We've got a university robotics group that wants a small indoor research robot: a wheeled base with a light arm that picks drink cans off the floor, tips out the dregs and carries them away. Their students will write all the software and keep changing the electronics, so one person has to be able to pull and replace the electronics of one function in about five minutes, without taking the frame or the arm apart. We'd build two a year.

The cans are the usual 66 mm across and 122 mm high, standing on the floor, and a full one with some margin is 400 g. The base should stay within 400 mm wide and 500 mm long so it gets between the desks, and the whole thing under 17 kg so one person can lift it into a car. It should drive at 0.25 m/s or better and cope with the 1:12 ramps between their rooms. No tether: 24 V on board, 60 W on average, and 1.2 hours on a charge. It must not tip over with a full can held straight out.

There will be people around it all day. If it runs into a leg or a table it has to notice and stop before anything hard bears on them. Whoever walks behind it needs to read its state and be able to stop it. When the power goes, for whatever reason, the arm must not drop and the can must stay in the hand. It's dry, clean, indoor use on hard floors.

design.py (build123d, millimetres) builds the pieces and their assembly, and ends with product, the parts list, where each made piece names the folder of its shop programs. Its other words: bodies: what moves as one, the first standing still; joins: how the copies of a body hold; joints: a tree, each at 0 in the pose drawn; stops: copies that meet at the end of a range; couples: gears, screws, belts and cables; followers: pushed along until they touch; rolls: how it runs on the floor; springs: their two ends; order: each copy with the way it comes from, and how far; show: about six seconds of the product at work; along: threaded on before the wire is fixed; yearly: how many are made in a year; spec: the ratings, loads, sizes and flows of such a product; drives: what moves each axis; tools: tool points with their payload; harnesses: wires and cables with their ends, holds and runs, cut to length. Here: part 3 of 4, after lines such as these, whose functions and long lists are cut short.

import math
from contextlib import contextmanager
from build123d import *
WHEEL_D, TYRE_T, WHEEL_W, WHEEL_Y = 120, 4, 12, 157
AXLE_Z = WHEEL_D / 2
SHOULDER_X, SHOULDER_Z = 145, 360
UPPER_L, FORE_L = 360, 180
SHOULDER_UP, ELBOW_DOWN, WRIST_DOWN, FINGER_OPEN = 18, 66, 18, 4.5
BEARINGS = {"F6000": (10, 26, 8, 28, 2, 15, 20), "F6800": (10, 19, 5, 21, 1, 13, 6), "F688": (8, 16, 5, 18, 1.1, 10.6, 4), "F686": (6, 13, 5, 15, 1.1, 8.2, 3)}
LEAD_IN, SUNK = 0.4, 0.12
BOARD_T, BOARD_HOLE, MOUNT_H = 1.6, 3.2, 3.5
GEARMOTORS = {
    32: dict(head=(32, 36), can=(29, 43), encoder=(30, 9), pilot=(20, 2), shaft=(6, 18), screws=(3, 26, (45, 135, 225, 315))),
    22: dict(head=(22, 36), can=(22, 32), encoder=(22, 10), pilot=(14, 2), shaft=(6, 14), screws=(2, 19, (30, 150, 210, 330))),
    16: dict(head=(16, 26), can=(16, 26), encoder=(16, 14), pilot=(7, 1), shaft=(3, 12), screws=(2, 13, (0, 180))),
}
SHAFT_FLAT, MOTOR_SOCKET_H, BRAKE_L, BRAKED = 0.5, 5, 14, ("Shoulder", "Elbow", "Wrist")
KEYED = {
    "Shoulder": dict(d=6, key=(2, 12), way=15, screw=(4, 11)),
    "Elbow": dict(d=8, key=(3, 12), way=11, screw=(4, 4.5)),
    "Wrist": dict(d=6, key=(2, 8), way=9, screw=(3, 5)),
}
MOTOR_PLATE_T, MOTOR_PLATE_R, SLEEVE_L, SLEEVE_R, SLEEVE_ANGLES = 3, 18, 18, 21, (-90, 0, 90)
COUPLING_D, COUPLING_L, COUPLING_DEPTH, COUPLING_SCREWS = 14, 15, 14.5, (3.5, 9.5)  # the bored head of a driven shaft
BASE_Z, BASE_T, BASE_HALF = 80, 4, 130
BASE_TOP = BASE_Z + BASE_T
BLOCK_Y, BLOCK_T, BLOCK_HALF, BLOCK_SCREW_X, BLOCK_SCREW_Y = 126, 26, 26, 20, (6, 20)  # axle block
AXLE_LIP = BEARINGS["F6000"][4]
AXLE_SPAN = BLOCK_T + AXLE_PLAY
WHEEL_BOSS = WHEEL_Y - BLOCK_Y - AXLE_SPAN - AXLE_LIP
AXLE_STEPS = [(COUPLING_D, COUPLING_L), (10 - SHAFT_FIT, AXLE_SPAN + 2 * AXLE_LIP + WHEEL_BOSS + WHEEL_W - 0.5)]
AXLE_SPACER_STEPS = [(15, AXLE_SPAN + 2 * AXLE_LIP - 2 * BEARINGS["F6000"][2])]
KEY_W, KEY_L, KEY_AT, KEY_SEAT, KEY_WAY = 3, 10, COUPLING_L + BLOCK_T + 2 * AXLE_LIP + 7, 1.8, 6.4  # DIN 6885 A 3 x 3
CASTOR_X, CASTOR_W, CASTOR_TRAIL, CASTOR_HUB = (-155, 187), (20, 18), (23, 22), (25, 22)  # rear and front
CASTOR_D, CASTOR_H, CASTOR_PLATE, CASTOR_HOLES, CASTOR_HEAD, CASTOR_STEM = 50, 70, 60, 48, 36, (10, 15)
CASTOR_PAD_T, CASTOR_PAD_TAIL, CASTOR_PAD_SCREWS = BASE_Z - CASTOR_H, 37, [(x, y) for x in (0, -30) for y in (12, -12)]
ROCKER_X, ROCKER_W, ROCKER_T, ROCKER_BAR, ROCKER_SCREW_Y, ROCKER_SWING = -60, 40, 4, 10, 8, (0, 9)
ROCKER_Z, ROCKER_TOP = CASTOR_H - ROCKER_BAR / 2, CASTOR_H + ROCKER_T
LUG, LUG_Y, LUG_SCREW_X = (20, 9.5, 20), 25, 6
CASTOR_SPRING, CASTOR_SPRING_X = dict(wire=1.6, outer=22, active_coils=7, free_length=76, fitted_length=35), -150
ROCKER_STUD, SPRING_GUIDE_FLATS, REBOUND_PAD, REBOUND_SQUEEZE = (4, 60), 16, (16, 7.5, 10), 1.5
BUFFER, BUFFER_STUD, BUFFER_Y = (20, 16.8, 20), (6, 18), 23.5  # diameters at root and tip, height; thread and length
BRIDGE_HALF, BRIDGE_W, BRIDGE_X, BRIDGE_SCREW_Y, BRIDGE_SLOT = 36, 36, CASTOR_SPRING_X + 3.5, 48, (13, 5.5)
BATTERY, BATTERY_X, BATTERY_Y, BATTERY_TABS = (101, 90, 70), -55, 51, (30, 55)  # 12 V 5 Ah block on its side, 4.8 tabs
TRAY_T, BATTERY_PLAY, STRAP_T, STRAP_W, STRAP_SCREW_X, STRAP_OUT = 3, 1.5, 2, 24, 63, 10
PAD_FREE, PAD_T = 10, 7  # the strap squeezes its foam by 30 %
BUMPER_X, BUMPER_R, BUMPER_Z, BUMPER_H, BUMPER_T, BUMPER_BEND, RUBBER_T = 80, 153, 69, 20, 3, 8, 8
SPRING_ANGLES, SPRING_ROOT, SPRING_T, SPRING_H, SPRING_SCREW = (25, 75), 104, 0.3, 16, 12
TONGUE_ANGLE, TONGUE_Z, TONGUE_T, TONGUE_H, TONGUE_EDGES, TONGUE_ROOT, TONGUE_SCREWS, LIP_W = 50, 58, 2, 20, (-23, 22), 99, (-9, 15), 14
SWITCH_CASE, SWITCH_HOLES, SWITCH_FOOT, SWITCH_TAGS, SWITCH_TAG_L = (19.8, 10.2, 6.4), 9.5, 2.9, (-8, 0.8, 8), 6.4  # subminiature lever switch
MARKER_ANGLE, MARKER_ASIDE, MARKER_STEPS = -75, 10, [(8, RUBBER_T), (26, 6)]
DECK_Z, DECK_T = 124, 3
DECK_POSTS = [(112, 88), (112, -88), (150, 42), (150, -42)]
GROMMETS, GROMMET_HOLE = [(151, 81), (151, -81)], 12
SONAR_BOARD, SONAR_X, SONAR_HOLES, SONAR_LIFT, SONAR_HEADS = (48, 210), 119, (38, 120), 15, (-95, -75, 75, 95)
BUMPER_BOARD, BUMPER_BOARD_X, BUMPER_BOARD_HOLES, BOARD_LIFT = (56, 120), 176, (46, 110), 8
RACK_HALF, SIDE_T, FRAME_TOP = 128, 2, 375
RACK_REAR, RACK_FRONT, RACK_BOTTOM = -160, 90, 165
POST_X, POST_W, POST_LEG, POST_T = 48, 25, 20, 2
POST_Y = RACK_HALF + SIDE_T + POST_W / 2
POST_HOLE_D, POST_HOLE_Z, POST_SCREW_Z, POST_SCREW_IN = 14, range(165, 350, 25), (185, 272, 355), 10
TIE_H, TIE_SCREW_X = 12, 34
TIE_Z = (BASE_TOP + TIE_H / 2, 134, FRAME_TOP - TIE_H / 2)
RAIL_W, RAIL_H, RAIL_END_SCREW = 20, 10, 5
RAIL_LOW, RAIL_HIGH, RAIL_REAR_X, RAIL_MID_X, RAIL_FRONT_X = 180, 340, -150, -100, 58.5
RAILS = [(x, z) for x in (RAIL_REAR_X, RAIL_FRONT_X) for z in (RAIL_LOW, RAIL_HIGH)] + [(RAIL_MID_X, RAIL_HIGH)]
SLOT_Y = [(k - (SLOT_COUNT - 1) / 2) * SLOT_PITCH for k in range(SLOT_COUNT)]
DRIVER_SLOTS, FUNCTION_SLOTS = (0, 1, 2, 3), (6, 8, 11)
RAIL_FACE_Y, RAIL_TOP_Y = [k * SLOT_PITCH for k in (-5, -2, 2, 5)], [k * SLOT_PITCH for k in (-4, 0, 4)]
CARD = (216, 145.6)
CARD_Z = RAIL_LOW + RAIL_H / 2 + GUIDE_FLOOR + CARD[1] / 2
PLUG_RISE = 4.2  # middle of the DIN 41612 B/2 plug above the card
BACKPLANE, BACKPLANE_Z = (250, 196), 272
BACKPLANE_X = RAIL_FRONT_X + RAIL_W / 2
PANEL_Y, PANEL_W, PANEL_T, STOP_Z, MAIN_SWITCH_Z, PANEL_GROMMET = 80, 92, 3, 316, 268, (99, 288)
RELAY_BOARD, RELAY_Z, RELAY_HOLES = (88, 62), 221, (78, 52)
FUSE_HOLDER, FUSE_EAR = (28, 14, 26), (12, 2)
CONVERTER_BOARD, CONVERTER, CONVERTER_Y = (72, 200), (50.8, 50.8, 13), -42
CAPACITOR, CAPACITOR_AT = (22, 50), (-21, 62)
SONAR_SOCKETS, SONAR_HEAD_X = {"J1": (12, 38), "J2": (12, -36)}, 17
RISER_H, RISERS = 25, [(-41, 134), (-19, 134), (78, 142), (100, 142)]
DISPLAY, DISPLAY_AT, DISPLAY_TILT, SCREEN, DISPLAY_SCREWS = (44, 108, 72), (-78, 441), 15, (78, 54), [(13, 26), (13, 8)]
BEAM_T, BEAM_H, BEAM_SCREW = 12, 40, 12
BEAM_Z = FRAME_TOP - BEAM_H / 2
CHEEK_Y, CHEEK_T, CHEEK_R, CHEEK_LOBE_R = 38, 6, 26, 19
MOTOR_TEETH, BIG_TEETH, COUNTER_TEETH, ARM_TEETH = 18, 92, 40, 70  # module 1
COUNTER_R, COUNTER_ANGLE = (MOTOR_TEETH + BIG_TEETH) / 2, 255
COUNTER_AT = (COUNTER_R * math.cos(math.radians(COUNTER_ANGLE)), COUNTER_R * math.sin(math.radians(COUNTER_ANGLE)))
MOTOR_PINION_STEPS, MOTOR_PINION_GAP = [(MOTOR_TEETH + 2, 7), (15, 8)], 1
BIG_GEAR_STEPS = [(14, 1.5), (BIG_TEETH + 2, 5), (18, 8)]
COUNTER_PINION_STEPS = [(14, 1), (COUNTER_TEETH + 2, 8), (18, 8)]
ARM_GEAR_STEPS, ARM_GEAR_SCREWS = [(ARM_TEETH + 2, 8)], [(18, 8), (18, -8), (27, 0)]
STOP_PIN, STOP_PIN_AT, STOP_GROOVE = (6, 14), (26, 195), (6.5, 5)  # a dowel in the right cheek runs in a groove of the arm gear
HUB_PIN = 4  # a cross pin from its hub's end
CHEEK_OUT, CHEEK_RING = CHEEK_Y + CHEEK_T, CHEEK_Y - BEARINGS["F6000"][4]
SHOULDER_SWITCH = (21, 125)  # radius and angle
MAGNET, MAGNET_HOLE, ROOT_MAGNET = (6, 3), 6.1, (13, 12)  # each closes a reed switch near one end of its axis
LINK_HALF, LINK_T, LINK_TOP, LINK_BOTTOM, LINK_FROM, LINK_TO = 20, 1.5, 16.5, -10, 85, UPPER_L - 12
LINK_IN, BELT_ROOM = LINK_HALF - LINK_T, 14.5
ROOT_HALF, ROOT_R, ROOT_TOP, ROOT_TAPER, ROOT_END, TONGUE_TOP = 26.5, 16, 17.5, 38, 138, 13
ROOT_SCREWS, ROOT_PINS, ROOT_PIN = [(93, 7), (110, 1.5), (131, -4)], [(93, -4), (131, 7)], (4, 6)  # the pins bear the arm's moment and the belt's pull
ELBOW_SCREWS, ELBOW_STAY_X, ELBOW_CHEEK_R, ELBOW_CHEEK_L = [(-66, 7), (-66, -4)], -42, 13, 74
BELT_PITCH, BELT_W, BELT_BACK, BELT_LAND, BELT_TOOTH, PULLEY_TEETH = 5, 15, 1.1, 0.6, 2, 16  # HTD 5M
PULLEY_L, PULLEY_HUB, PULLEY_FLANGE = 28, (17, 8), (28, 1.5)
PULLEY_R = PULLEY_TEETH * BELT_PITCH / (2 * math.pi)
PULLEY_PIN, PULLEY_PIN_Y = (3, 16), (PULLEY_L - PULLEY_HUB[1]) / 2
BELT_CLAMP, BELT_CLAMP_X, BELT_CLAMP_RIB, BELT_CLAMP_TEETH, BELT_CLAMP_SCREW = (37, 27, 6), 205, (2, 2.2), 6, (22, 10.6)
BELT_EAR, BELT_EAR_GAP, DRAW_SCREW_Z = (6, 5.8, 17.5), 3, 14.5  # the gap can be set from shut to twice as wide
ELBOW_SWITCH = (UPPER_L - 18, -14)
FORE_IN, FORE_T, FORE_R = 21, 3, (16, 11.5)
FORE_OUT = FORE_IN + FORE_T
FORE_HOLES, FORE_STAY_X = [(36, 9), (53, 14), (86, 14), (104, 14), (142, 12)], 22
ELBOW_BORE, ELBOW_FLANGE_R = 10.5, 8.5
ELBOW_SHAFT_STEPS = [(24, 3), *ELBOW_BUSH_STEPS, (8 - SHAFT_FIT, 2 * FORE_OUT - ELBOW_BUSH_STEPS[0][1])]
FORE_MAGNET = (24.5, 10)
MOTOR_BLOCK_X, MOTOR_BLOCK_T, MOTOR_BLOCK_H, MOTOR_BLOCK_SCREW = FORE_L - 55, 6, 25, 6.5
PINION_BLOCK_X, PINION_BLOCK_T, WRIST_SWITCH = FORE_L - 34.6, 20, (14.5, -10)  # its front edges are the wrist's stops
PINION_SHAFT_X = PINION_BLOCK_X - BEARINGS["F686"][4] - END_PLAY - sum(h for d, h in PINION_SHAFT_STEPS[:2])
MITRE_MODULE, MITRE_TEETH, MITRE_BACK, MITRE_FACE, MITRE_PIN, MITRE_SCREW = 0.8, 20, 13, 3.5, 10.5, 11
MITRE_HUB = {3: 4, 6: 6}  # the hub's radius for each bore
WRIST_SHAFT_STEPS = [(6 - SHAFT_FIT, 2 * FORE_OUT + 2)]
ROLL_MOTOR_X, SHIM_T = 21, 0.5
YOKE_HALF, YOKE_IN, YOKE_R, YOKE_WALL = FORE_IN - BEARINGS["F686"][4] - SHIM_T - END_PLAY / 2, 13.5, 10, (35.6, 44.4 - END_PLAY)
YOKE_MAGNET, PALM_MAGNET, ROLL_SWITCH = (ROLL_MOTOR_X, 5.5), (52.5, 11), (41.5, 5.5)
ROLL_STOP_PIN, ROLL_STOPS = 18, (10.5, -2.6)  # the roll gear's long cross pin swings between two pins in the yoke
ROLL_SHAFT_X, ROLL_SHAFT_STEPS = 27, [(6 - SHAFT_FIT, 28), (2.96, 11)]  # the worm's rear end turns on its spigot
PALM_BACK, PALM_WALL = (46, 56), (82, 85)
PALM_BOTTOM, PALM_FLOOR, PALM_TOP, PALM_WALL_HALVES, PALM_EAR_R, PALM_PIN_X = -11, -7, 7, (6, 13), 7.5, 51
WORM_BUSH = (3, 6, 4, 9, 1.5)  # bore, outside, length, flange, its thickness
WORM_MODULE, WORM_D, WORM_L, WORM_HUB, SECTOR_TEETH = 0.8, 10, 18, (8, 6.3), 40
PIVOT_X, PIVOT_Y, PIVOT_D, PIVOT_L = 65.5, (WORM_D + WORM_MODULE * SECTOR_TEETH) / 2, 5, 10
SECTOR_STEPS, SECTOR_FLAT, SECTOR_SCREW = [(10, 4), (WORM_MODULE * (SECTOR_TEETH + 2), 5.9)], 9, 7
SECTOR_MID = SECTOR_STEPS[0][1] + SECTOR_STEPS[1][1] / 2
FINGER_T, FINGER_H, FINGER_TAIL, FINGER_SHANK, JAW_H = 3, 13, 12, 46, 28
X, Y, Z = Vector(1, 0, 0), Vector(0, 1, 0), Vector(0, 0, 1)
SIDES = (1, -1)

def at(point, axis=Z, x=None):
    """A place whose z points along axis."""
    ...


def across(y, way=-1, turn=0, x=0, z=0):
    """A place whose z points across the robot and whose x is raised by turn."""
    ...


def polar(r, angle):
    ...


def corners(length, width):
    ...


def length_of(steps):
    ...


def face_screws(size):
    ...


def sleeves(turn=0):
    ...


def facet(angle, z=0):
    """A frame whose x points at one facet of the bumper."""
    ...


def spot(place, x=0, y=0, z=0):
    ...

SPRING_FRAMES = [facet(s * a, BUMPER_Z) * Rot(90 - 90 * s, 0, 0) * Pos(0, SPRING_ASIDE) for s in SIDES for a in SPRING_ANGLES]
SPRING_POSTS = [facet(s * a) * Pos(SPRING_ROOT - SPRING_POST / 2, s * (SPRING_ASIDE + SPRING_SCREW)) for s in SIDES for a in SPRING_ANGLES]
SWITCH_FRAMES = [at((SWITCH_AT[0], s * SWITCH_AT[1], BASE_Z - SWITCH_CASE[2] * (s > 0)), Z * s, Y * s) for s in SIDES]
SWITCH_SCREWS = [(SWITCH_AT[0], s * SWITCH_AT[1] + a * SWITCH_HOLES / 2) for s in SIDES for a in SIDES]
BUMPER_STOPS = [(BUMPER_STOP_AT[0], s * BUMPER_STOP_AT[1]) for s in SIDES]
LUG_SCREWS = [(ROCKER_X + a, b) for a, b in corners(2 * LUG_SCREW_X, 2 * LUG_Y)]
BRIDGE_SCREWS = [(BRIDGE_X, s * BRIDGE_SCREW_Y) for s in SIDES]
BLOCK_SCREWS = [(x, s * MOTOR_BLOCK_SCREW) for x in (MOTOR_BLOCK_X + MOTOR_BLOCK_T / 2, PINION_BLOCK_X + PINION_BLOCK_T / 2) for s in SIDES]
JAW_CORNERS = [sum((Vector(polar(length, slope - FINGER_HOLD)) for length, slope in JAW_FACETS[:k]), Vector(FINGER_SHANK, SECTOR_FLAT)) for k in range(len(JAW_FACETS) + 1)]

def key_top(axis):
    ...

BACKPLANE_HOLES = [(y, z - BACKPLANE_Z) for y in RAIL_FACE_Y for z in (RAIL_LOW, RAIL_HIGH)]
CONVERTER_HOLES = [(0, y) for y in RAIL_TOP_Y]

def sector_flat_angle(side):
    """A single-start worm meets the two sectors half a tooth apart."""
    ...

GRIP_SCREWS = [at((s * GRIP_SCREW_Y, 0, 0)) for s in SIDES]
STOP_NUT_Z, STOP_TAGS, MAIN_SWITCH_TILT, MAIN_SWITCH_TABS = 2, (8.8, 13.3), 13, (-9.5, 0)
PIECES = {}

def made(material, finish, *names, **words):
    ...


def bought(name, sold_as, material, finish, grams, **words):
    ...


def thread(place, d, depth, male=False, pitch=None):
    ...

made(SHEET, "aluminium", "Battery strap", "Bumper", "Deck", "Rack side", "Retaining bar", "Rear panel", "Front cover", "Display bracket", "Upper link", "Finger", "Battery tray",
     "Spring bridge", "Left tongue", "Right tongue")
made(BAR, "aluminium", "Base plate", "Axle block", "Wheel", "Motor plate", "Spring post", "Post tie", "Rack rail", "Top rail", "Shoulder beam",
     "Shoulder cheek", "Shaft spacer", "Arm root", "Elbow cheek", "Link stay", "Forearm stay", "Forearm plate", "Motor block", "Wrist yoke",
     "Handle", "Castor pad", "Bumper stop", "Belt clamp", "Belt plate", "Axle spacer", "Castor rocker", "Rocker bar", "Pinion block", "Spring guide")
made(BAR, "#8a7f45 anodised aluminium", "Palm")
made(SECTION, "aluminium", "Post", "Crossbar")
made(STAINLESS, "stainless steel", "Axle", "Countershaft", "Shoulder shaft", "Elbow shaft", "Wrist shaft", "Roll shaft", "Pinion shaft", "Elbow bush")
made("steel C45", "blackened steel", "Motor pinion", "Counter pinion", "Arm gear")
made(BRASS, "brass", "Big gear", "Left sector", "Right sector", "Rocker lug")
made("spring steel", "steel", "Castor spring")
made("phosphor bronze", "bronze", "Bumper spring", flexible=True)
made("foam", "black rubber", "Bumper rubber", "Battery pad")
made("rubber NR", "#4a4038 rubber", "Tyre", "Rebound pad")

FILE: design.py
made("rubber NR", "#5a3a24 rubber", "Finger pad")
made("acetal (POM)", "white plastic", "Bumper button")
made("FR4", "#1f4a30 plastic", "Function card", "Driver card", "Backplane", "Converter board", "Sonar board")
made("FR4", "#1f7a3c plastic", "Relay board", "Bumper board")

# size, data, grams and the gearhead's finish; the spring-set brakes hold 0.04 N m at the motor, and the wrist's 0.008, four times what the loaded arm asks
MOTORS = {
    "Wheel": (32, "24 V 20 W, 51:1, 0.9 N m, 160 rpm, 64-line encoder", 370, "steel"),
    "Shoulder": (32, "24 V 20 W, 79:1, 1.45 N m, 105 rpm, 16-line encoder, power-off brake", 400, "steel"),
    "Elbow": (32, "24 V 20 W, 246:1, 3.9 N m, 34 rpm, 16-line encoder, power-off brake", 420, "steel"),
    "Wrist": (22, "24 V 6 W, 370:1, 1.25 N m, 20 rpm, 16-line encoder, power-off brake", 165, "black steel"),
    "Roll": (16, "24 V 2 W, 157:1, 0.25 N m, 40 rpm, 16-line encoder", 55, "steel"),
}
for axis, (size, data, grams, finish) in MOTORS.items():
    unit = f"planetary gear motor {size} mm, {data}"
    if axis in KEYED:
        unit += ", {0} mm shaft, keyed {1} x {1} x {2}".format(KEYED[axis]["d"], *KEYED[axis]["key"])
    bought(f"{axis} gearhead", unit, "steel", finish, round(0.5 * grams), threads=[thread(at((x, y, 0)), GEARMOTORS[size]["screws"][0], 6) for x, y in face_screws(size)])
    bought(f"{axis} motor", unit, "steel", "black paint", round(0.49 * grams))
    bought(f"{axis} motor shaft", unit, "steel", "steel", {"Elbow": 10, "Wrist": 2, "Roll": 1}.get(axis, 5))
unit = "flat spur gear motor 26 mm, 24 V, 112:1, 0.09 N m, 48 rpm, 16-line encoder"
bought("Grip motor", unit, "steel", "steel", 27, threads=[thread(place, 2, 4) for place in GRIP_SCREWS])
bought("Grip motor shaft", unit, "steel", "steel", 1)
for size, (bore, outside, width, *rest, grams) in BEARINGS.items():
    unit = f"flanged ball bearing {size}ZZ, {bore} x {outside} x {width}"
    bought(f"Outer ring {size}", unit, "steel", "steel", 0.7 * grams)
    bought(f"Inner ring {size}", unit, "steel", "steel", 0.3 * grams)
unit = "swivel castor, top plate 60 x 60, 50 x 20 rubber, 40 kg"
bought("Castor plate", unit, "zinc steel", "zinc steel", 86)
bought("Castor fork", unit, "zinc steel", "zinc steel", 93)
bought("Castor wheel", unit, "rubber", "grey", 33)
unit = "swivel castor, stem or bolt hole 50 x 18, M10 x 15, 40 kg"
bought("Front castor head", unit, "zinc steel", "zinc steel", 37, threads=[thread(at((0, 0, 0), -Z), *CASTOR_STEM, True)])
bought("Front castor fork", unit, "zinc steel", "zinc steel", 57)
bought("Front castor wheel", unit, "rubber", "grey", 32)
unit = "rubber foot with stud 20 x 20, M6 x 18, 16 kg"
bought("Buffer", unit, "rubber", "black rubber", 5.92)
bought("Buffer stud", unit, "zinc steel", "zinc steel", 6.35, threads=[thread(at((0, 0, 0), -Z), *BUFFER_STUD, True)])
unit = "colour LCD terminal 3.8 inch, 5 V 1.5 W, serial, with M3 brass inserts"
bought("Display", unit, "ABS", "#a9adab plastic", 210, threads=[thread(at((x, s * DISPLAY[1] / 2, z), Y * s), 3, 6) for x, z in DISPLAY_SCREWS for s in SIDES])
bought("Screen", unit, "glass", "#9cc8f0 plastic", 30)
bought("Worm bush", "flanged sintered bush {} x {} x {}, flange {} x {}".format(*WORM_BUSH), "sintered bronze", "bronze", 0.91)
bought("Worm", "worm, module 0.8, one start, right hand, bore 3", "steel", "steel", 8, threads=[thread(at((WORM_HUB[0] / 2, 0, WORM_L + WORM_HUB[1] / 2), X), 3, 2.5)])
for name, bore, hub in (("Mitre gear", 6, "drilled for a 2 mm pin"), ("Roll pinion", 3, "tapped M3")):
    bought(name, f"mitre bevel gear, module 0.8, 20 teeth, teeth induction hardened, bore {bore}, soft hub {hub}", "steel", "steel", 5,
           threads=[] if bore == 6 else [thread(at((MITRE_HUB[bore], 0, MITRE_SCREW), X), 3, MITRE_HUB[bore] - bore / 2)])
for name, bore, grams in (("Shoulder pulley", 10, 21.7), ("Elbow pulley", 8, 23.8)):
    bought(name, f"timing pulley HTD 5M, 16 teeth, 15 mm belt, bore {bore}, hub drilled for a 3 mm pin", "aluminium 6061", "aluminium", grams)
bought("Belt", "timing belt round-tooth 5 mm, 15 wide, open, 795 long", "rubber", "black rubber", 46, flexible=True)
bought("Battery", "sealed lead battery 12 V 5 Ah, 90 x 70 x 101", "ABS", "black plastic", 1850)
unit = "hinge-lever microswitch SS-5GL, 5 A, solder tags"
bought("Bumper switch", unit, "PBT", "black plastic", 1.5)
bought("Switch lever", unit, "stainless steel", "stainless steel", 0.2)
bought("Fuse holder", "in-line holder with a 7.5 A 32 V mini blade fuse, cap, mounting ear and AWG18 leads", "PA6", "black plastic", 9)
for name, panel in (("Base grommet", BASE_T), ("Grommet", PANEL_T)):
    bought(name, f"rubber grommet for a 12 mm hole, 12 x 8, {panel} mm panel", "rubber", "black rubber", 1, flexible=True)
bought("Card guide", "card guide 220 mm, press-in pegs", "PA6", "black plastic", 5)
bought("Card plug", "DIN 41612 B/2 plug, 32 poles, angled", "PBT", "grey plastic", 7)
bought("Card socket", "DIN 41612 B/2 socket, 32 poles", "PBT", "grey plastic", 7)
bought("Converter", "DC-DC converter EC6C11, 24 V to 5 V 5 A, 2 x 2 inch, with heat sink", "aluminium", "aluminium", 85)
bought("Capacitor", "axial electrolytic capacitor 4700 uF 40 V, 22 x 50", "aluminium", "#b89a3a plastic", 30)
bought("Sonar head", "ultrasonic transducer 40 kHz, 16 mm, in angled holder", "ABS", "black plastic", 4)
unit = "emergency stop button 16 mm, 30 mm head, twist release, 1 NC"
bought("Stop button", unit, "PA6", "red plastic", 6)
bought("Stop body", unit, "PA6", "black plastic", 5, threads=[thread(at((0, 0, -0.5)), 16, 9, True, 1)])
bought("Stop nut", unit, "PA6", "black plastic", 1.5, threads=[thread(at((0, 0, -STOP_NUT_Z)), 16, 4, pitch=1)])
bought("Stop contacts", unit, "PA6", "black plastic", 5)
bought("Main switch", "toggle switch M12, on-off, SPST, 10 A 250 V AC, 10 A 30 V DC", "brass", "nickel", 25, threads=[thread(at((0, 0, 12)), 12, 12, True, 1)])
bought("Switch nut", "thin panel nut M12x1, hexagon 17, 4 thick, brass", "brass", "nickel", 4.6, threads=[thread(at((0, 0, 4)), 12, 4, pitch=1)])
bought("Home switch", "reed switch 14 x 6 x 3, normally open, with leads", "PBT", "black plastic", 1)
bought("Tie mount", "adhesive cable tie mount 10 x 10", "PA6", "light grey plastic", 0.2)
bought("Key", "parallel key DIN 6885 A 3 x 3 x 10", "steel", "steel", 0.7)
bought("Pivot screw", "shoulder screw 5 x 10, M4", "stainless steel", "stainless steel", 3.4, threads=[thread(at((0, 0, 0)), 4, 4, True)])
bought("Deck standoff", "hexagon standoff M4 x 40, female-female, 7 across flats, aluminium", "aluminium", "aluminium", 4, threads=[thread(at((0, 0, DECK_Z - BASE_TOP)), 4, DECK_Z - BASE_TOP)])
for name, height in (("Short standoff", BOARD_LIFT), ("Tall standoff", SONAR_LIFT)):
    bought(name, f"hexagon standoff M3 x {height}, male-female, 5.5 across flats, brass", "brass", "nickel", 0.2 * height,
           threads=[thread(at((0, 0, 0)), 3, 5, True), thread(at((0, 0, height)), 3, 6)])
# outside, bore, height
RINGS = {"Sleeve": (6, 3.2, SLEEVE_L), "Riser": (10, 4.3, RISER_H), "Wrist shim": (8, 6.05, SHIM_T),
         "End washer": (16, 4.3, 1.2), "Tongue washer": (40, 5.3, 1.5), "Large washer": (9, 3.2, 0.8), "Washer M2": (5, 2.2, 0.3)}
for name, kind, material, grams in (("Sleeve", "spacer sleeve", "aluminium", 1), ("Riser", "spacer sleeve", "aluminium", 4.3),
                                    ("Wrist shim", "inner ring shim", "stainless steel", 0.1)):
    bought(name, "{} {} x {} x {}".format(kind, *RINGS[name]), material, material, grams)
bought("Tongue washer", "mudguard washer M5, 40 x 1.5, zinc steel", "mild steel", "zinc steel", 14.5)
bought("End washer", "large or penny washer M4, 16 x 1.2, zinc steel", "mild steel", "zinc steel", 1.76)
bought("Large washer", "large or penny washer ISO7093 M3, 9 x 0.8, zinc steel", "mild steel", "zinc steel", 0.35)

for name, standard in (("Lock nut M3", "ISO10511 M3"), ("Lock nut M6", "ISO7040 M6"), ("Nut M2", "ISO4032 M2"), ("Washer M2", "ISO7089 M2"), ("Magnet", "MAGNET 6x3"),
                       ("Lock nut M4", "ISO10511 M4"), ("Rocker stud", "ROD M{}x{}".format(*ROCKER_STUD)), ("Stop pin", "ISO2338 {}x{}".format(*STOP_PIN))):
    PIECES[name] = {"bought": standard}

# ================================================================ where each copy sits, in the order of assembly
PLACES, BODIES, JOINS, ORDER = {}, {"frame": []}, [], []
benches = [ORDER]


def way(place, vector=Z):
    return spot(place, *vector) - spot(place)


def copy_of(piece, place, body="frame"):
    PLACES.setdefault(piece, []).append(place)
    name = f"{piece}-{len(PLACES[piece])}"
    BODIES.setdefault(body, []).append(name)
    return name


def step(names, source=None, travel=40, **words):
    benches[-1].append({"put": names, **({"from": list(source), "travel": travel} if source is not None else {}), **words})


def put(piece, place, body="frame", source=None, travel=40, **words):
    name = copy_of(piece, place, body)
    step([name], source, travel, **words)
    return name


def put_all(piece, places, body="frame", travel=30):
    """Copies that each come in along their own z."""
    names, ways = [copy_of(piece, place, body) for place in places], {}
    for name, place in zip(names, places):
        ways.setdefault(tuple(round(v, 6) + 0 for v in way(place)), []).append(name)
    for source, alike in ways.items():
        step(alike, source, travel)
    return names


@contextmanager
def group(name):
    """A unit that is built aside."""
    benches.append([])
    yield
    steps = benches.pop()
    benches[-1].append({"group": name, "steps": steps})


def join(kind, name, *others):
    JOINS.extend([name, other, kind] for other in others)


def screws(kind, d, length, places, body="frame"):
    name = f"{kind} screw M{d}x{length}"
    PIECES[name] = {"bought": {"Cap": "ISO4762", "Button": "ISO7380", "Sunk": "ISO10642", "Set": "ISO4026"}[kind] + f" M{d}x{length}"}
    return put_all(name, places, body, length + 2)


def pin(d, length, place, body, *through):
    name = f"Spring pin {d}x{length}"
    bought(name, f"spring pin ISO 8752 {d} x {length}", "spring steel", "black steel", round(0.004 * d * d * length, 1))
    join("press", put(name, place, body, way(place), length + 4), *through)


def bearing(size, place, housing, body, shaft_body, travel=12):
    """Presses a bearing into its housing, and gives its inner ring."""
    outer, inner = copy_of(f"Outer ring {size}", place, body), copy_of(f"Inner ring {size}", place, shaft_body)
    step([outer, inner], way(place), travel)
    join("press", outer, housing)
    return inner


def gearmotor(axis, place, body, shaft_body, shaft_place, wall, screw_length):
    size = MOTORS[axis][0]
    step([copy_of(f"{axis} gearhead", place, body), copy_of(f"{axis} motor", place, body), copy_of(f"{axis} motor shaft", shaft_place, shaft_body)], -way(place), 25)
    screws("Cap", GEARMOTORS[size]["screws"][0], screw_length, [place * Pos(x, y, wall) for x, y in face_screws(size)], body)


def motor_on_plate(axis, face, socket_turn, shaft_body, shaft_place):
    put("Motor plate", face)
    gearmotor(axis, face * Rot(0, 0, socket_turn), "frame", shaft_body, shaft_place, MOTOR_PLATE_T, 8)


def mount_motor(unit, face):
    """Sets a motor with its plate on three sleeves."""
    put_all("Sleeve", [face * at((x, y, MOTOR_PLATE_T + SLEEVE_L), -Z) for x, y in sleeves()])
    step([unit], -way(face), 30)
    screws("Cap", 3, 25, [face * at((x, y, 0), -Z) for x, y in sleeves()])


def key_screw(axis, hub, body):
    """The set screw that bears on a gearhead's key."""
    d, z = KEYED[axis]["screw"]
    screws("Set", d, d, [hub * at((key_top(axis) + d, 0, z), X)], body)


def washer_and_screw(washer, d, length, place, body="frame"):
    put_all(washer, [place], body, 6)
    screws("Button", d, length, [place * Pos(0, 0, RINGS[washer][2])], body)


def board_on_standoffs(piece, place, holes, standoff, height, unit=None):
    """place lies on the face that carries the standoffs."""
    put_all(standoff, [place * Pos(x, y) for x, y in holes])
    if unit:
        step([unit], way(place))
    else:
        put_all(piece, [place * Pos(0, 0, height)])
    screws("Button", 3, 6, [place * Pos(x, y, height + BOARD_T) for x, y in holes])


def home_switch(place, body, screw_length):
    put_all("Home switch", [place], body)
    screws("Cap", 2, screw_length, [place * Pos(0, 0, 3)], body)


def magnet(host, face, body):
    """Glues a magnet in flush with a face."""
    join("glue", host, *put_all("Magnet", [face * Pos(0, 0, -MAGNET[1])], body))


def meshing(turn, teeth, toward, other_teeth):
    """The angle of a gear that lies in the direction toward from one that stands at turn."""
    return toward + 180 + 180 / other_teeth - (turn - toward) * teeth / other_teeth


def nearest(turn, teeth, wanted):
    return turn + round((wanted - turn) * teeth / 360) * 360 / teeth


SHOULDER = Pos(SHOULDER_X, 0, SHOULDER_Z)
COUNTER = SHOULDER * Pos(COUNTER_AT[0], 0, COUNTER_AT[1])
UPPER = SHOULDER * Rot(0, -SHOULDER_UP, 0)
ELBOW = UPPER * Pos(UPPER_L, 0, 0)
FORE = ELBOW * Rot(0, ELBOW_DOWN, 0)
WRIST = FORE * Pos(FORE_L, 0, 0)
HAND = WRIST * Rot(0, WRIST_DOWN, 0)
BELT_JOINT = UPPER * at((BELT_CLAMP_X, -PULLEY_HUB[1] / 2, BELT_LAND - PULLEY_R + BELT_CLAMP[2]), -Z, X)
BELT_CLAMPS = [BELT_JOINT * Rot(0, 0, turn) * Pos(BELT_EAR_GAP / 2, 0) for turn in (0, 180)]
NAMED = {1: "left", -1: "right"}

# ---------------------------------------------------------------- base plate, wheel drives and castors
base = put("Base plate", Pos(0, 0, BASE_Z))
for s in SIDES:
    body = f"{NAMED[s]} wheel"
    on_axle = lambda y, turn=-20, out=s: across(s * y, out, turn, z=AXLE_Z)
    axle_place, motor_y = on_axle(BLOCK_Y - AXLE_LIP - COUPLING_L), BLOCK_Y - SLEEVE_L - MOTOR_PLATE_T
    with group(f"{body} drive"):
        block = put("Axle block", across(s * (BLOCK_Y + BLOCK_T / 2) + BLOCK_T / 2, z=AXLE_Z))
        bearing("F6000", on_axle(BLOCK_Y, out=-s), block, "frame", body)
        axle = put("Axle", axle_place, body, Y * -s, 60)
        put("Axle spacer", on_axle(BLOCK_Y + (AXLE_SPAN - length_of(AXLE_SPACER_STEPS)) / 2), body, Y * s)
        bearing("F6000", on_axle(BLOCK_Y + AXLE_SPAN), block, "frame", body, 30)
        join("press", axle, *put_all("Key", [axle_place * at((AXLE_STEPS[1][0] / 2 - KEY_SEAT, 0, KEY_AT), X, Z)], body, 5))
        wheel = put("Wheel", on_axle(WHEEL_Y - WHEEL_BOSS), body, Y * s)
        join("glue", wheel, put("Tyre", on_axle(WHEEL_Y + 1), body, Y * s))
        washer_and_screw("End washer", 4, 10, on_axle(WHEEL_Y + WHEEL_W), body)
        with group(f"{body} motor"):
            motor_on_plate("Wheel", on_axle(motor_y, -90), 90 - 90 * s, body, on_axle(motor_y))
        mount_motor(f"@{body} motor", on_axle(motor_y, -90))
        screws("Set", 4, 4, [axle_place * at((3 - SHAFT_FLAT + 4, 0, z), X) for z in COUPLING_SCREWS], body)
    step([f"@{body} drive"], -Z, 80)
    screws("Sunk", 4, 12, [Pos(a * BLOCK_SCREW_X, s * (BLOCK_Y + y), BASE_TOP - SUNK) for a in SIDES for y in BLOCK_SCREW_Y])
REAR_CASTOR, FRONT_CASTOR = [Pos(x, 0, CASTOR_H) for x in CASTOR_X]
put("Castor pad", FRONT_CASTOR, source=-Z)
screws("Button", 4, 12, [Pos(CASTOR_X[1] + x, y, BASE_TOP) for x, y in CASTOR_PAD_SCREWS])
step([copy_of(f"Front castor {name}", FRONT_CASTOR * Rot(0, 0, 180), body) for name, body in (("head", "frame"), ("fork", "front fork"), ("wheel", "front castor"))], -Z)
ROCKER, SPRING_SEAT = Pos(ROCKER_X, 0, ROCKER_Z), Pos(CASTOR_SPRING_X, 0, ROCKER_TOP)
with group("rocker"):
    put("Castor rocker", Pos(CASTOR_X[0], 0, CASTOR_H), "rocker")
    put("Rocker bar", ROCKER, "rocker", -Z)
    screws("Button", 3, 12, [Pos(ROCKER_X, s * ROCKER_SCREW_Y, ROCKER_TOP) for s in SIDES], "rocker")
    step([copy_of("Castor plate", REAR_CASTOR, "rocker"), copy_of("Castor fork", REAR_CASTOR, "rear fork"), copy_of("Castor wheel", REAR_CASTOR, "rear castor")], -Z)
    screws("Button", 6, 16, [REAR_CASTOR * Pos(x, y, ROCKER_T) for x, y in corners(CASTOR_HOLES, CASTOR_HOLES)], "rocker")
    put_all("Lock nut M6", [REAR_CASTOR * at((x, y, -2), -Z) for x, y in corners(CASTOR_HOLES, CASTOR_HOLES)], "rocker", 12)
    put_all("Rocker stud", [SPRING_SEAT * Pos(0, 0, ROCKER_STUD[1] - ROCKER_T + 0.5)], "rocker", 6)
    put_all("Spring guide", [SPRING_SEAT], "rocker", 60)
step([copy_of("Rocker lug", Pos(ROCKER_X, s * LUG_Y, BASE_Z)) for s in SIDES], -Z)
screws("Sunk", 4, 12, [Pos(x, y, BASE_TOP - SUNK) for x, y in LUG_SCREWS])
step(["@rocker"], -Z)
put_all("Pivot screw", [ROCKER * across(s * ROCKER_W / 2, s) for s in SIDES], "rocker", 15)
put_all("Castor spring", [SPRING_SEAT], travel=60)
BRIDGE_UNDER = ROCKER_TOP + CASTOR_SPRING["fitted_length"]
with group("spring bridge"):
    put("Spring bridge", Pos(BRIDGE_X, 0, BASE_TOP) * Rot(0, 0, -90))
    for s in SIDES:
        step([copy_of(name, Pos(BRIDGE_X, s * BUFFER_Y, BRIDGE_UNDER)) for name in ("Buffer stud", "Buffer")], -Z)
    put_all("Lock nut M6", [Pos(BRIDGE_X, s * BUFFER_Y, BRIDGE_UNDER + STRAP_T) for s in SIDES])
step(["@spring bridge"], Z, 50)
screws("Button", 4, 6, [Pos(x, y, BASE_TOP + STRAP_T) for x, y in BRIDGE_SCREWS])
PAD_TOP = Pos(CASTOR_SPRING_X, 0, BRIDGE_UNDER + STRAP_T + REBOUND_PAD[2] - REBOUND_SQUEEZE)
with group("rebound pad"):
    join("glue", put("End washer", PAD_TOP, "rocker"), put("Rebound pad", PAD_TOP * Pos(0, 0, -REBOUND_PAD[2]), "rocker", -Z))
step(["@rebound pad"], Z)
put_all("Lock nut M4", [PAD_TOP * Pos(0, 0, RINGS["End washer"][2])], "rocker")

# ---------------------------------------------------------------- bumper
for s, frame in zip(SIDES, SWITCH_FRAMES):
    step([copy_of("Bumper switch", frame), copy_of("Switch lever", frame, f"{NAMED[s]} lever")], -Z)
put_all("Washer M2", [Pos(x, y, BASE_TOP) for x, y in SWITCH_SCREWS])
screws("Cap", 2, 14, [Pos(x, y, BASE_TOP + RINGS["Washer M2"][2]) for x, y in SWITCH_SCREWS])
put_all("Nut M2", [at((x, y, BASE_Z - SWITCH_CASE[2]), -Z) for x, y in SWITCH_SCREWS])
put_all("Deck standoff", [Pos(x, y, BASE_TOP) for x, y in DECK_POSTS])
screws("Button", 4, 12, [at((x, y, BASE_Z), -Z) for x, y in DECK_POSTS])
step([copy_of("Bumper stop", Pos(x, y, TONGUE_Z)) for x, y in BUMPER_STOPS], -Z)
screws("Button", 5, 10, [Pos(x, y, BASE_TOP) for x, y in BUMPER_STOPS])
SPRING_ENDS = at((SPRING_ROOT + SPRING_T, SPRING_SCREW, 0), X), at((BUMPER_R - SPRING_T, -SPRING_SCREW, 0), -X)
with group("bumper"):
    bumper = put("Bumper", Pos(0, 0, BUMPER_Z), "bumper")
    join("glue", bumper, put("Bumper rubber", Pos(0, 0, BUMPER_Z), "bumper", X))
    button = facet(MARKER_ANGLE, BUMPER_Z) * at((BUMPER_R + BUMPER_T, MARKER_ASIDE, 0), X)
    put_all("Bumper button", [button], "bumper")
    screws("Button", 3, 18, [button * Pos(0, 0, length_of(MARKER_STEPS))], "bumper")
    for s in SIDES:
        put(f"{NAMED[s].title()} tongue", Pos(0, 0, TONGUE_Z), "bumper", -Z)
        screws("Button", 3, 5, [facet(s * TONGUE_ANGLE, BUMPER_Z) * at((BUMPER_R - TONGUE_T, s * y, 0), -X) for y in TONGUE_SCREWS], "bumper")
    for k, (frame, post) in enumerate(zip(SPRING_FRAMES, SPRING_POSTS), 1):
        with group(f"bumper spring {k}"):
            put("Spring post", Pos(0, 0, BASE_Z) * post)
            put("Bumper spring", frame, source=way(frame, X))
            washer_and_screw("Large washer", 3, 8, frame * SPRING_ENDS[0])
        step([f"@bumper spring {k}"], Z)
        washer_and_screw("Large washer", 3, 4, frame * SPRING_ENDS[1], "bumper")
step(["@bumper"], -Z)
for x, y in BUMPER_STOPS:
    washer_and_screw("Tongue washer", 5, 8, at((x, y, TONGUE_Z), -Z))
screws("Button", 4, 8, [Pos(0, 0, BASE_TOP) * post for post in SPRING_POSTS])
put_all("Base grommet", [Pos(x, y, BASE_Z) for x, y in GROMMETS])

# ---------------------------------------------------------------- batteries
for s in SIDES:
    place = Pos(BATTERY_X, s * BATTERY_Y, BASE_TOP)
    strap = place * Pos(0, s * STRAP_OUT)
    put("Battery tray", place * Rot(0, 0, 90 - 90 * s), source=Z)
    put("Battery", place, source=Z)
    with group(f"{NAMED[s]} strap"):
        join("glue", put("Battery strap", strap * Pos(0, 0, TRAY_T)), put("Battery pad", strap * at((0, 0, BATTERY[2] + PAD_T), -Z, X), source=-Z, travel=80))
    step([f"@{NAMED[s]} strap"], Z, 80)
    screws("Button", 4, 10, [strap * Pos(a * STRAP_SCREW_X, 0, TRAY_T + STRAP_T) for a in SIDES])

# ---------------------------------------------------------------- side frames and card rack
for s in SIDES:
    with group(f"{NAMED[s]} side frame"):
        put("Post", Pos(-POST_X, s * POST_Y, BASE_TOP) * Rot(0, 0, -90))
        step([copy_of("Post tie", Pos(0, s * POST_Y, z)) for z in TIE_Z], X)
        put("Post", Pos(POST_X, s * POST_Y, BASE_TOP) * Rot(0, 0, 90), source=X)
        screws("Button", 4, 6, [at((a * POST_X, s * POST_Y, z), X * a) for a in SIDES for z in TIE_Z])
        put("Rack side", across(s * (RACK_HALF + SIDE_T / 2) + SIDE_T / 2), source=Y * -s)
        for a in SIDES:
            holes = [at((a * (POST_X - POST_SCREW_IN), s * RACK_HALF, z), Y * -s) for z in POST_SCREW_Z]
            screws("Button", 3, 10, holes)
            step([copy_of("Lock nut M3", hole * at((0, 0, -SIDE_T - POST_T), -Z)) for hole in holes], path=[[0, 8 * s, 0], [-20 * a, 0, 0], [0, 30 * s, 0]])
    step([f"@{NAMED[s]} side frame"], Z, 60)
    screws("Button", 4, 12, [at((a * TIE_SCREW_X, s * POST_Y, BASE_Z), -Z) for a in SIDES])
rails = {}
for x, z in RAILS:
    rails[x, z] = put("Rack rail", Pos(x, 0, z), source=Z, travel=210)
    screws("Button", 3, 8, [at((x + a, y, z), (0, y, 0)) for a, y in corners(2 * RAIL_END_SCREW, 2 * (RACK_HALF + SIDE_T))])
for z, s in ((RAIL_LOW, 1), (RAIL_HIGH, -1)):
    places = [at(((RAIL_REAR_X + RAIL_FRONT_X) / 2, SLOT_Y[k], z + s * RAIL_H / 2), Z * s, X) for k in DRIVER_SLOTS + FUNCTION_SLOTS]
    guides = [copy_of("Card guide", place) for place in places]
    step(guides, path=[[0, 0, 20 * s], [-260, 0, 0]])
    for guide in guides:
        join("press", guide, rails[RAIL_REAR_X, z], rails[RAIL_FRONT_X, z])
BACKPLANE_FRAME = at((BACKPLANE_X + BOARD_T, 0, BACKPLANE_Z), -X, -Y)
with group("backplane"):
    join("solder", put("Backplane", BACKPLANE_FRAME),
         *put_all("Card socket", [at((BACKPLANE_X, SLOT_Y[k] - BOARD_T / 2 - PLUG_RISE, CARD_Z), -X, -Y) for k in DRIVER_SLOTS + FUNCTION_SLOTS]))
step(["@backplane"], X)
screws("Button", 3, 8, [BACKPLANE_FRAME * at((x, y, 0), -Z) for x, y in BACKPLANE_HOLES])
for k in DRIVER_SLOTS + FUNCTION_SLOTS:
    place = across(SLOT_Y[k] + BOARD_T / 2, x=RACK_REAR + CARD[0] / 2, z=CARD_Z)
    with group(f"card {k + 1}"):
        join("solder", put("Driver card" if k in DRIVER_SLOTS else "Function card", place), *put_all("Card plug", [place * Pos(CARD[0] / 2, 0, BOARD_T)]))
    step([f"@card {k + 1}"], -X, 240)
REAR = at((RACK_REAR - PANEL_T, 0, 0), X, Y)
outside = lambda y, z: at((RACK_REAR - PANEL_T, y, z), -X, -Y)
put("Retaining bar", REAR * Pos(0, RAIL_LOW), source=-X)
with group("rear panel"):
    put("Rear panel", REAR)
    step([copy_of(name, outside(PANEL_Y, STOP_Z)) for name in ("Stop body", "Stop button")], -X)
    put("Stop nut", outside(PANEL_Y, STOP_Z) * Pos(0, 0, STOP_NUT_Z - PANEL_T), source=X)
    put("Stop contacts", outside(PANEL_Y, STOP_Z), source=X)
    lever = X.rotate(Axis.Y, -MAIN_SWITCH_TILT) * 30
    put("Main switch", at((RACK_REAR, PANEL_Y, MAIN_SWITCH_Z), -X, Z), path=[[13, 0, 0], list(lever)])
    put("Switch nut", outside(PANEL_Y, MAIN_SWITCH_Z), path=[[-10, 0, 0], list(-lever)])
    put_all("Grommet", [outside(*PANEL_GROMMET) * Pos(0, 0, -PANEL_T)])
    board_on_standoffs("Relay board", outside(PANEL_Y, RELAY_Z), corners(*RELAY_HOLES), "Short standoff", BOARD_LIFT)
step(["@rear panel"], -X, 60)
screws("Button", 3, 8, [outside(y, RAIL_LOW) for y in RAIL_FACE_Y] + [outside(y, RAIL_HIGH) for y in RAIL_FACE_Y[2:]])
FUSE = at((RAIL_REAR_X, RAIL_TOP_Y[2], RAIL_LOW - RAIL_H / 2), -Z, -Y)
put_all("Fuse holder", [FUSE], travel=10)
screws("Button", 3, 8, [FUSE * Pos(0, 0, FUSE_EAR[1])])
shelf = Pos(RAIL_MID_X, 0, RAIL_HIGH + RAIL_H / 2)
with group("converter board"):
    on_board = shelf * Pos(0, 0, BOARD_LIFT + BOARD_T)
    join("solder", put("Converter board", shelf * Pos(0, 0, BOARD_LIFT)), put("Converter", on_board * Pos(0, CONVERTER_Y), source=Z), put("Capacitor", on_board * Pos(*CAPACITOR_AT), source=Z))
board_on_standoffs("Converter board", shelf, CONVERTER_HOLES, "Short standoff", BOARD_LIFT, "@converter board")

# ---------------------------------------------------------------- deck
put("Deck", Pos(0, 0, DECK_Z), source=Z)
screws("Button", 4, 10, [Pos(x, y, DECK_Z + DECK_T) for x, y in DECK_POSTS])
put_all("Grommet", [Pos(x, y, DECK_Z) for x, y in GROMMETS])
sonar = Pos(SONAR_X, 0, DECK_Z + DECK_T)
with group("sonar board"):
    join("solder", put("Sonar board", sonar * Pos(0, 0, SONAR_LIFT)), *put_all("Sonar head", [sonar * Pos(SONAR_HEAD_X, y, SONAR_LIFT + BOARD_T) for y in SONAR_HEADS]))
board_on_standoffs("Sonar board", sonar, corners(*SONAR_HOLES), "Tall standoff", SONAR_LIFT, "@sonar board")
board_on_standoffs("Bumper board", Pos(BUMPER_BOARD_X, 0, DECK_Z + DECK_T), corners(*BUMPER_BOARD_HOLES), "Short standoff", BOARD_LIFT)


# ---------------------------------------------------------------- arm
def build_hand():
    ahead, up = way(HAND, X), way(HAND)
    along = lambda x, turn=Z: HAND * at((x, 0, 0), X, turn)
    palm = put("Palm", HAND, "hand")
    magnet(palm, HAND * at((*PALM_MAGNET, PALM_BOTTOM), -Z), "hand")
    join("press", palm, put("Worm bush", HAND * at((PALM_WALL[0], 0, 0), -X), "hand", path=[list(ahead * -5), list(up * 30)]))
    worm = along(PALM_BACK[1] + 0.1, -Y)
    put("Worm", worm, "worm", up)
    shaft = put("Roll shaft", along(ROLL_SHAFT_X), "hand", -ahead)
    pin(2, 14, HAND * Pos(PALM_PIN_X, 0, 0), "hand", palm, shaft)
    put("Wrist shim", along(PALM_BACK[0] - SHIM_T), "hand", -ahead)
    face = HAND * at((PALM_WALL[1], 0, 0), -X, -Y)
    step([copy_of("Grip motor", face, "hand"), copy_of("Grip motor shaft", face, "worm")], ahead)
    screws("Cap", 2, 6, [face * place * Pos(0, 0, PALM_WALL[1] - PALM_WALL[0]) for place in GRIP_SCREWS], "hand")
    screws("Set", 3, 3, [worm * at((1.5 - SHAFT_FLAT + 3, 0, WORM_L + WORM_HUB[1] / 2), X)], "worm")
    for s in SIDES:
        body, pivot = f"{NAMED[s]} finger", HAND * Pos(PIVOT_X, s * PIVOT_Y, 0)
        frame = pivot * Rot(90 - 90 * s, 0, 0) * Rot(0, 0, FINGER_OPEN)
        with group(body):
            put(f"{NAMED[s].title()} sector", pivot * Pos(0, 0, -SECTOR_MID) * Rot(0, 0, s * (90 + FINGER_OPEN) - sector_flat_angle(s)), body)
            finger = put("Finger", frame, body, way(frame, Y))
            screws("Button", 3, 8, [frame * at((a * SECTOR_SCREW, SECTOR_FLAT + FINGER_T, 0), Y) for a in SIDES], body)
            pads = [frame * at((a + b) / 2, (b - a).cross(Z), b - a) for a, b in zip(JAW_CORNERS, JAW_CORNERS[1:])]
            join("glue", finger, *put_all("Finger pad", pads, body, 3))
        step([f"@{body}"], Y * s)
        put_all("Pivot screw", [pivot * Pos(0, 0, PALM_FLOOR)], "hand")


def build_wrist():
    ahead, up = way(HAND, X), way(HAND)
    yoke = put("Wrist yoke", HAND, "yoke")
    magnet(yoke, HAND * across(-YOKE_HALF, -1, 0, *YOKE_MAGNET), "yoke")
    join("glue", yoke, *put_all("Home switch", [HAND * at((*ROLL_SWITCH, YOKE_R), Z, -Y)], "yoke"))
    rings = [bearing("F686", HAND * at((x, 0, 0), X * s), yoke, "yoke", "hand") for x, s in zip(YOKE_WALL, (-1, 1))]
    for s in (-1, 1):
        pin(2, 14, HAND * at((YOKE_WALL[1] - 7, s * ROLL_STOPS[0], ROLL_STOPS[1]), X), "yoke", yoke)
    gearmotor("Roll", HAND * across(YOKE_HALF, x=ROLL_MOTOR_X), "yoke", "roll pinion", HAND * across(YOKE_HALF, turn=90, x=ROLL_MOTOR_X), YOKE_HALF - YOKE_IN, 10)
    pinion = HAND * across(0, 1, 90, ROLL_MOTOR_X)
    put("Roll pinion", pinion, "roll pinion", path=[[0, -10, 0], list(up * 30)])
    screws("Set", 3, 3, [pinion * at((1.5 - SHAFT_FLAT + 3, 0, MITRE_SCREW), X)], "roll pinion")
    put("Wrist shim", HAND * at((ROLL_MOTOR_X + MITRE_BACK, 0, 0), X), "hand", up)
    gear = put("Mitre gear", HAND * at((ROLL_MOTOR_X, 0, 0), X, Z), "hand", path=[[0, -4, 0], list(up * 30)])
    with group("hand"):
        build_hand()
    step(["@hand"], ahead)
    join("glue", "Roll shaft-1", *rings)
    pin(2, ROLL_STOP_PIN, HAND * Pos(ROLL_MOTOR_X + MITRE_PIN, 0, ROLL_STOP_PIN / 2 - MITRE_HUB[6]), "hand", gear, "Roll shaft-1")
    put("Wrist shim", HAND * across(-MITRE_BACK), "yoke", -ahead)
    gear = put("Mitre gear", HAND * across(0, -1, 90), "yoke", -ahead)
    shaft = put("Wrist shaft", HAND * across(-length_of(WRIST_SHAFT_STEPS) / 2, 1, 90), "yoke", Y, 60)
    pin(2, 12, HAND * Pos(0, -MITRE_PIN, 0), "yoke", gear, shaft)
    pin(2, 14, HAND * Pos(0, (YOKE_HALF + YOKE_IN) / 2, 0), "yoke", yoke, shaft)
    put_all("Wrist shim", [HAND * across(s * YOKE_HALF, s) for s in SIDES], "yoke")

def build_wrist_drive():
    body, ahead = "wrist pinion", way(FORE, X)
    turning = FORE * Rot(180 / MITRE_TEETH, 0, 0)
    along = lambda x, s=1: turning * at((x, 0, 0), X * s, Z)
    face = FORE * at((MOTOR_BLOCK_X, 0, 0), X, Y)
    put("Motor block", face, "forearm")
    gearmotor("Wrist", face, "forearm", body, along(MOTOR_BLOCK_X), MOTOR_BLOCK_T, 10)
    shaft = put("Pinion shaft", along(PINION_SHAFT_X), body, ahead)
    with group("pinion block"):
        block = put("Pinion block", FORE * at((PINION_BLOCK_X, 0, 0), X, Y), "forearm")
        rings = [bearing("F686", place, block, "forearm", body) for place in (along(PINION_BLOCK_X, -1), along(PINION_BLOCK_X + PINION_BLOCK_T))]
        home_switch(FORE * Pos(PINION_BLOCK_X + WRIST_SWITCH[0], WRIST_SWITCH[1], MOTOR_BLOCK_H / 2) * Rot(0, 0, 90), "forearm", 6)
    step(["@pinion block"], ahead)
    join("glue", shaft, *rings)
    put("Wrist shim", along(FORE_L - MITRE_BACK - SHIM_T), body, ahead)
    pin(2, 12, turning * Pos(FORE_L - MITRE_PIN, 0, 0), body, put("Mitre gear", along(FORE_L, -1), body, ahead), shaft)


def build_forearm():
    plate_screws = lambda s: [FORE * across(s * FORE_OUT, s, x=x, z=z) for x, z in [(FORE_STAY_X, 0), *BLOCK_SCREWS]]
    right = put("Forearm plate", FORE * across(-FORE_IN), "forearm")
    rings = [bearing("F686", WRIST * across(-FORE_IN, 1), right, "forearm", "yoke")]
    magnet(right, FORE * across(-FORE_OUT, -1, 0, *FORE_MAGNET), "forearm")
    with group("wrist"):
        build_wrist()
    step(["@wrist"], Y)
    with group("wrist drive"):
        build_wrist_drive()
    step(["@wrist drive"], path=[list(way(FORE, X) * -12), [0, 60, 0]])
    put_all("Forearm stay", [FORE * across(-FORE_IN, 1, x=FORE_STAY_X)], "forearm")
    screws("Button", 3, 8, plate_screws(-1), "forearm")
    with group("left forearm plate"):
        rings.append(bearing("F686", WRIST * across(FORE_IN), put("Forearm plate", FORE * across(FORE_IN, 1), "forearm"), "forearm", "yoke"))
    step(["@left forearm plate"], Y, 80)
    join("glue", "Wrist shaft-1", *rings)
    screws("Button", 3, 8, plate_screws(1), "forearm")
    key_screw("Wrist", PLACES["Pinion shaft"][0], "wrist pinion")  # last, so that the shaft finds its place along the key


def build_upper_link():
    """Gives the inner rings at the shoulder and at the elbow."""
    body, up = "upper arm", way(UPPER)
    root = put("Arm root", UPPER, body)
    magnet(root, UPPER * across(ROOT_HALF, 1, 0, *ROOT_MAGNET), body)
    shoulder_rings, elbow_rings = [bearing("F6800", UPPER * across(s * ROOT_HALF, s), root, body, "elbow input") for s in SIDES], []
    put_all("Arm gear", [UPPER * across(-ROOT_HALF)], body)
    screws("Button", 4, 16, [UPPER * across(-ROOT_HALF - length_of(ARM_GEAR_STEPS), x=x, z=z) for x, z in ARM_GEAR_SCREWS], body)
    link = put("Upper link", UPPER, body, up)
    screws("Button", 3, 6, [UPPER * across(s * LINK_HALF, s, x=x, z=z) for s in SIDES for x, z in ROOT_SCREWS], body)
    for place in [UPPER * across(s * (BELT_ROOM + ROOT_PIN[1] / 2), s, x=x, z=z) for s in SIDES for x, z in ROOT_PINS]:
        pin(*ROOT_PIN, place, body, link, root)
    join("glue", link, *put_all("Home switch", [UPPER * Pos(*ELBOW_SWITCH, LINK_TOP)], body))
    for s in SIDES:
        with group(f"{NAMED[s]} elbow cheek"):
            cheek = put("Elbow cheek", ELBOW * across(LINK_IN if s > 0 else -BELT_ROOM), body)
            elbow_rings.append(bearing("F688", ELBOW * across(s * LINK_IN, s), cheek, body, "forearm"))
        step([f"@{NAMED[s]} elbow cheek"], -up)
        screws("Button", 3, 6, [ELBOW * across(s * LINK_HALF, s, x=x, z=z) for x, z in ELBOW_SCREWS], body)
    with group("belt drive"):
        put("Belt", UPPER * across((BELT_W - PULLEY_HUB[1]) / 2), body)
        for place in BELT_CLAMPS:
            put("Belt clamp", place, body, path=[list(up * 14), [0, 40, 0]])
        floor, (x, y) = BELT_CLAMP[2] - BELT_CLAMP_RIB[1], BELT_CLAMP_SCREW
        put_all("Belt plate", [BELT_JOINT * Pos(0, 0, floor)], body)
        screws("Button", 3, 10, [place * Pos(x, s * y, floor + BELT_CLAMP[2]) for place in BELT_CLAMPS for s in SIDES], body)
        put("Shoulder pulley", UPPER * across(PULLEY_L / 2, turn=-135), "elbow input", path=[list(way(UPPER, X) * 30), [0, 40, 0]])
        put("Elbow pulley", FORE * across(PULLEY_L / 2, turn=90), "forearm", path=[list(way(UPPER, X) * -30), [0, 40, 0]])
    step(["@belt drive"], -up)
    put("Link stay", ELBOW * across(BELT_ROOM, x=ELBOW_STAY_X), body, -up)
    screws("Button", 3, 12, [ELBOW * across(s * LINK_HALF, s, x=ELBOW_STAY_X) for s in SIDES], body)
    return shoulder_rings, elbow_rings


def build_arm():
    counter_turn = nearest(meshing(SHOULDER_UP, ARM_TEETH, COUNTER_ANGLE, COUNTER_TEETH), COUNTER_TEETH, -45)
    motor_turn = nearest(meshing(counter_turn, BIG_TEETH, COUNTER_ANGLE - 180, MOTOR_TEETH), MOTOR_TEETH, 30)
    motor_y, crosswise = CHEEK_OUT + SLEEVE_L + MOTOR_PLATE_T, lambda z: at((0, 0, z), X)
    main_rings, counter_rings = [], []

    def cheek(s, source):
        with group(f"{NAMED[s]} cheek"):
            name = put("Shoulder cheek", SHOULDER * across(CHEEK_OUT if s > 0 else -CHEEK_Y))
            main_rings.append(bearing("F6000", SHOULDER * across(s * CHEEK_Y, -s), name, "frame", "elbow input"))
            counter_rings.append(bearing("F6000", COUNTER * across(s * CHEEK_Y, -s), name, "frame", "countershaft"))
            if s > 0:
                home_switch(SHOULDER * across(CHEEK_Y, -1, SHOULDER_SWITCH[1] - 90, *polar(*SHOULDER_SWITCH)), "frame", 8)
            else:
                join("press", name, *put_all("Stop pin", [SHOULDER * across(STOP_PIN[1] - CHEEK_OUT, -1, 0, *polar(*STOP_PIN_AT))]))
        step([f"@{NAMED[s]} cheek"], source)
        screws("Cap", 3, 20, [at((RACK_FRONT - BEAM_T, s * (CHEEK_Y + CHEEK_T / 2), BEAM_Z + k * BEAM_SCREW), -X) for k in (-1, 0, 1)])

    # The shoulder is stacked along its two shafts, from the left cheek to the right one.
    put("Shoulder beam", Pos(RACK_FRONT - BEAM_T / 2, 0, BEAM_Z))
    cheek(1, X)
    main = put("Shoulder shaft", UPPER * across(CHEEK_OUT + COUPLING_L, turn=-135), "elbow input", Y, 110)
    put("Shaft spacer", SHOULDER * across(CHEEK_RING), "elbow input", -Y, 85)
    with group("upper link"):
        root_rings, elbow_rings = build_upper_link()
    step(["@upper link"], -Y, 80)
    pin(*PULLEY_PIN, UPPER * across(PULLEY_PIN_Y, turn=-135) * crosswise(0), "elbow input", "Shoulder pulley-1", main)
    put("Shaft spacer", SHOULDER * across(-CHEEK_RING, 1), "elbow input", -Y)
    pinion_place, gear_place = COUNTER * across(-CHEEK_RING, 1, counter_turn), COUNTER * across(-CHEEK_OUT, -1, counter_turn)
    with group("countershaft"):
        shaft = put("Countershaft", COUNTER * across(CHEEK_OUT, -1, counter_turn), "countershaft")
        pin(3, 18, pinion_place * crosswise(length_of(COUNTER_PINION_STEPS) - HUB_PIN), "countershaft", put("Counter pinion", pinion_place, "countershaft", -Y), shaft)
    step(["@countershaft"], -Y, 90)
    cheek(-1, -Y)
    join("glue", main, *main_rings, *root_rings)
    join("glue", shaft, *counter_rings)
    pin(3, 18, gear_place * crosswise(length_of(BIG_GEAR_STEPS) - HUB_PIN), "countershaft", put("Big gear", gear_place, "countershaft", -Y), shaft)
    face, output = SHOULDER * across(motor_y, -1, COUNTER_ANGLE - 180), UPPER * across(motor_y, turn=-135)
    with group("elbow motor"):
        motor_on_plate("Elbow", face, 0, "elbow input", output)
    mount_motor("@elbow motor", face)
    key_screw("Elbow", PLACES["Shoulder shaft"][0], "elbow input")
    face, output = SHOULDER * across(-motor_y, 1, COUNTER_ANGLE - 180), SHOULDER * across(-motor_y, 1, motor_turn)
    with group("shoulder motor"):
        motor_on_plate("Shoulder", face, 180, "shoulder pinion", output)
        put("Motor pinion", SHOULDER * across(-CHEEK_OUT - MOTOR_PINION_GAP, -1, motor_turn), "shoulder pinion", Y)
        key_screw("Shoulder", PLACES["Motor pinion"][0], "shoulder pinion")
    mount_motor("@shoulder motor", face)

    with group("forearm"):
        build_forearm()
    step(["@forearm"], way(FORE, X), 60)
    flange = FORE * across(-FORE_OUT - ELBOW_SHAFT_STEPS[0][1], 1)
    shaft = put("Elbow shaft", flange, "forearm", -Y, 60)
    join("glue", shaft, *elbow_rings)
    screws("Button", 3, 6, [flange * at((*polar(ELBOW_FLANGE_R, a), 0), -Z) for a in (0, 120, 240)], "forearm")
    put("Elbow bush", FORE * across(FORE_OUT), "forearm", Y)
    washer_and_screw("End washer", 4, 8, FORE * across(FORE_OUT, 1), "forearm")
    pin(*PULLEY_PIN, FORE * Pos(0, PULLEY_PIN_Y, 0), "forearm", "Elbow pulley-1", shaft)
    screws("Cap", 3, 16, [place * at((BELT_EAR[0], BELT_CLAMP_SCREW[1], DRAW_SCREW_Z), X) for place in BELT_CLAMPS], "upper arm")  # the belt is slack until both shafts are in


with group("arm"):
    build_arm()
step(["@arm"], X, 60)
screws("Cap", 4, 12, [at((RACK_FRONT - BEAM_T / 2, y, BEAM_Z + z), (0, y, 0)) for y, z in corners(2 * (RACK_HALF + SIDE_T), 2 * BEAM_SCREW)])


# ---------------------------------------------------------------- cable ties
def tie_mount(on, place, bundle, body="frame"):
    """Sticks a mount on a copy, and gives the hold of a bundle of that diameter."""
    mount = put("Tie mount", place, body, way(place), 4)
    join("glue", mount, on)
    return {"tie": mount, "at": list(spot(place, z=MOUNT_H + bundle / 2)), "along": list(way(place, X))}


RAIL_TOP, RAIL_UNDER = RAIL_HIGH + RAIL_H / 2, RAIL_LOW - RAIL_H / 2
ARM_TIES = {
    "rear rail": tie_mount(rails[RAIL_REAR_X, RAIL_HIGH], at((RAIL_REAR_X, -120, RAIL_TOP), Z, X), 10),
    "middle rail": tie_mount(rails[RAIL_MID_X, RAIL_HIGH], at((RAIL_MID_X, -120, RAIL_TOP), Z, X), 10),
    "rack side": tie_mount("Rack side-2", at((12, -RACK_HALF, 366), Y, X), 10),
    "cheek": tie_mount("Shoulder cheek-1", SHOULDER * across(CHEEK_Y, -1, 12, 8, -20), 5.7),
    "link root": tie_mount("Upper link-1", UPPER * across(LINK_HALF, 1, x=122, z=3), 5.7, "upper arm"),
    "left middle": tie_mount("Upper link-1", UPPER * across(LINK_HALF, 1, x=201, z=3), 4.2, "upper arm"),
    "right root": tie_mount("Upper link-1", UPPER * across(-LINK_HALF, -1, x=170, z=3), 4, "upper arm"),
    **{f"{NAMED[s]} link": tie_mount("Upper link-1", ELBOW * across(s * LINK_HALF, s, x=-80, z=3), 4.2, "upper arm") for s in SIDES},
    **{f"{NAMED[s]} forearm": tie_mount(f"Forearm plate-{k}", FORE * across(s * FORE_OUT, s, x=68), 4.2, "forearm") for k, s in ((2, 1), (1, -1))},
    "wrist": tie_mount("Forearm plate-2", FORE * across(FORE_OUT, 1, x=118), 4.2, "forearm"),
}
WHEEL_TIES = {"spine": tie_mount(base, at((-94, -42, BASE_Z), -Z, (1, 1.3, 0)), 9), "tail": tie_mount(base, at((-118, -72, BASE_Z), -Z, (1, 0.8, 0)), 9),
              "bar": tie_mount("Retaining bar-1", at((RACK_REAR - PANEL_T, -58, RAIL_LOW + 4), -X, Z), 9)}
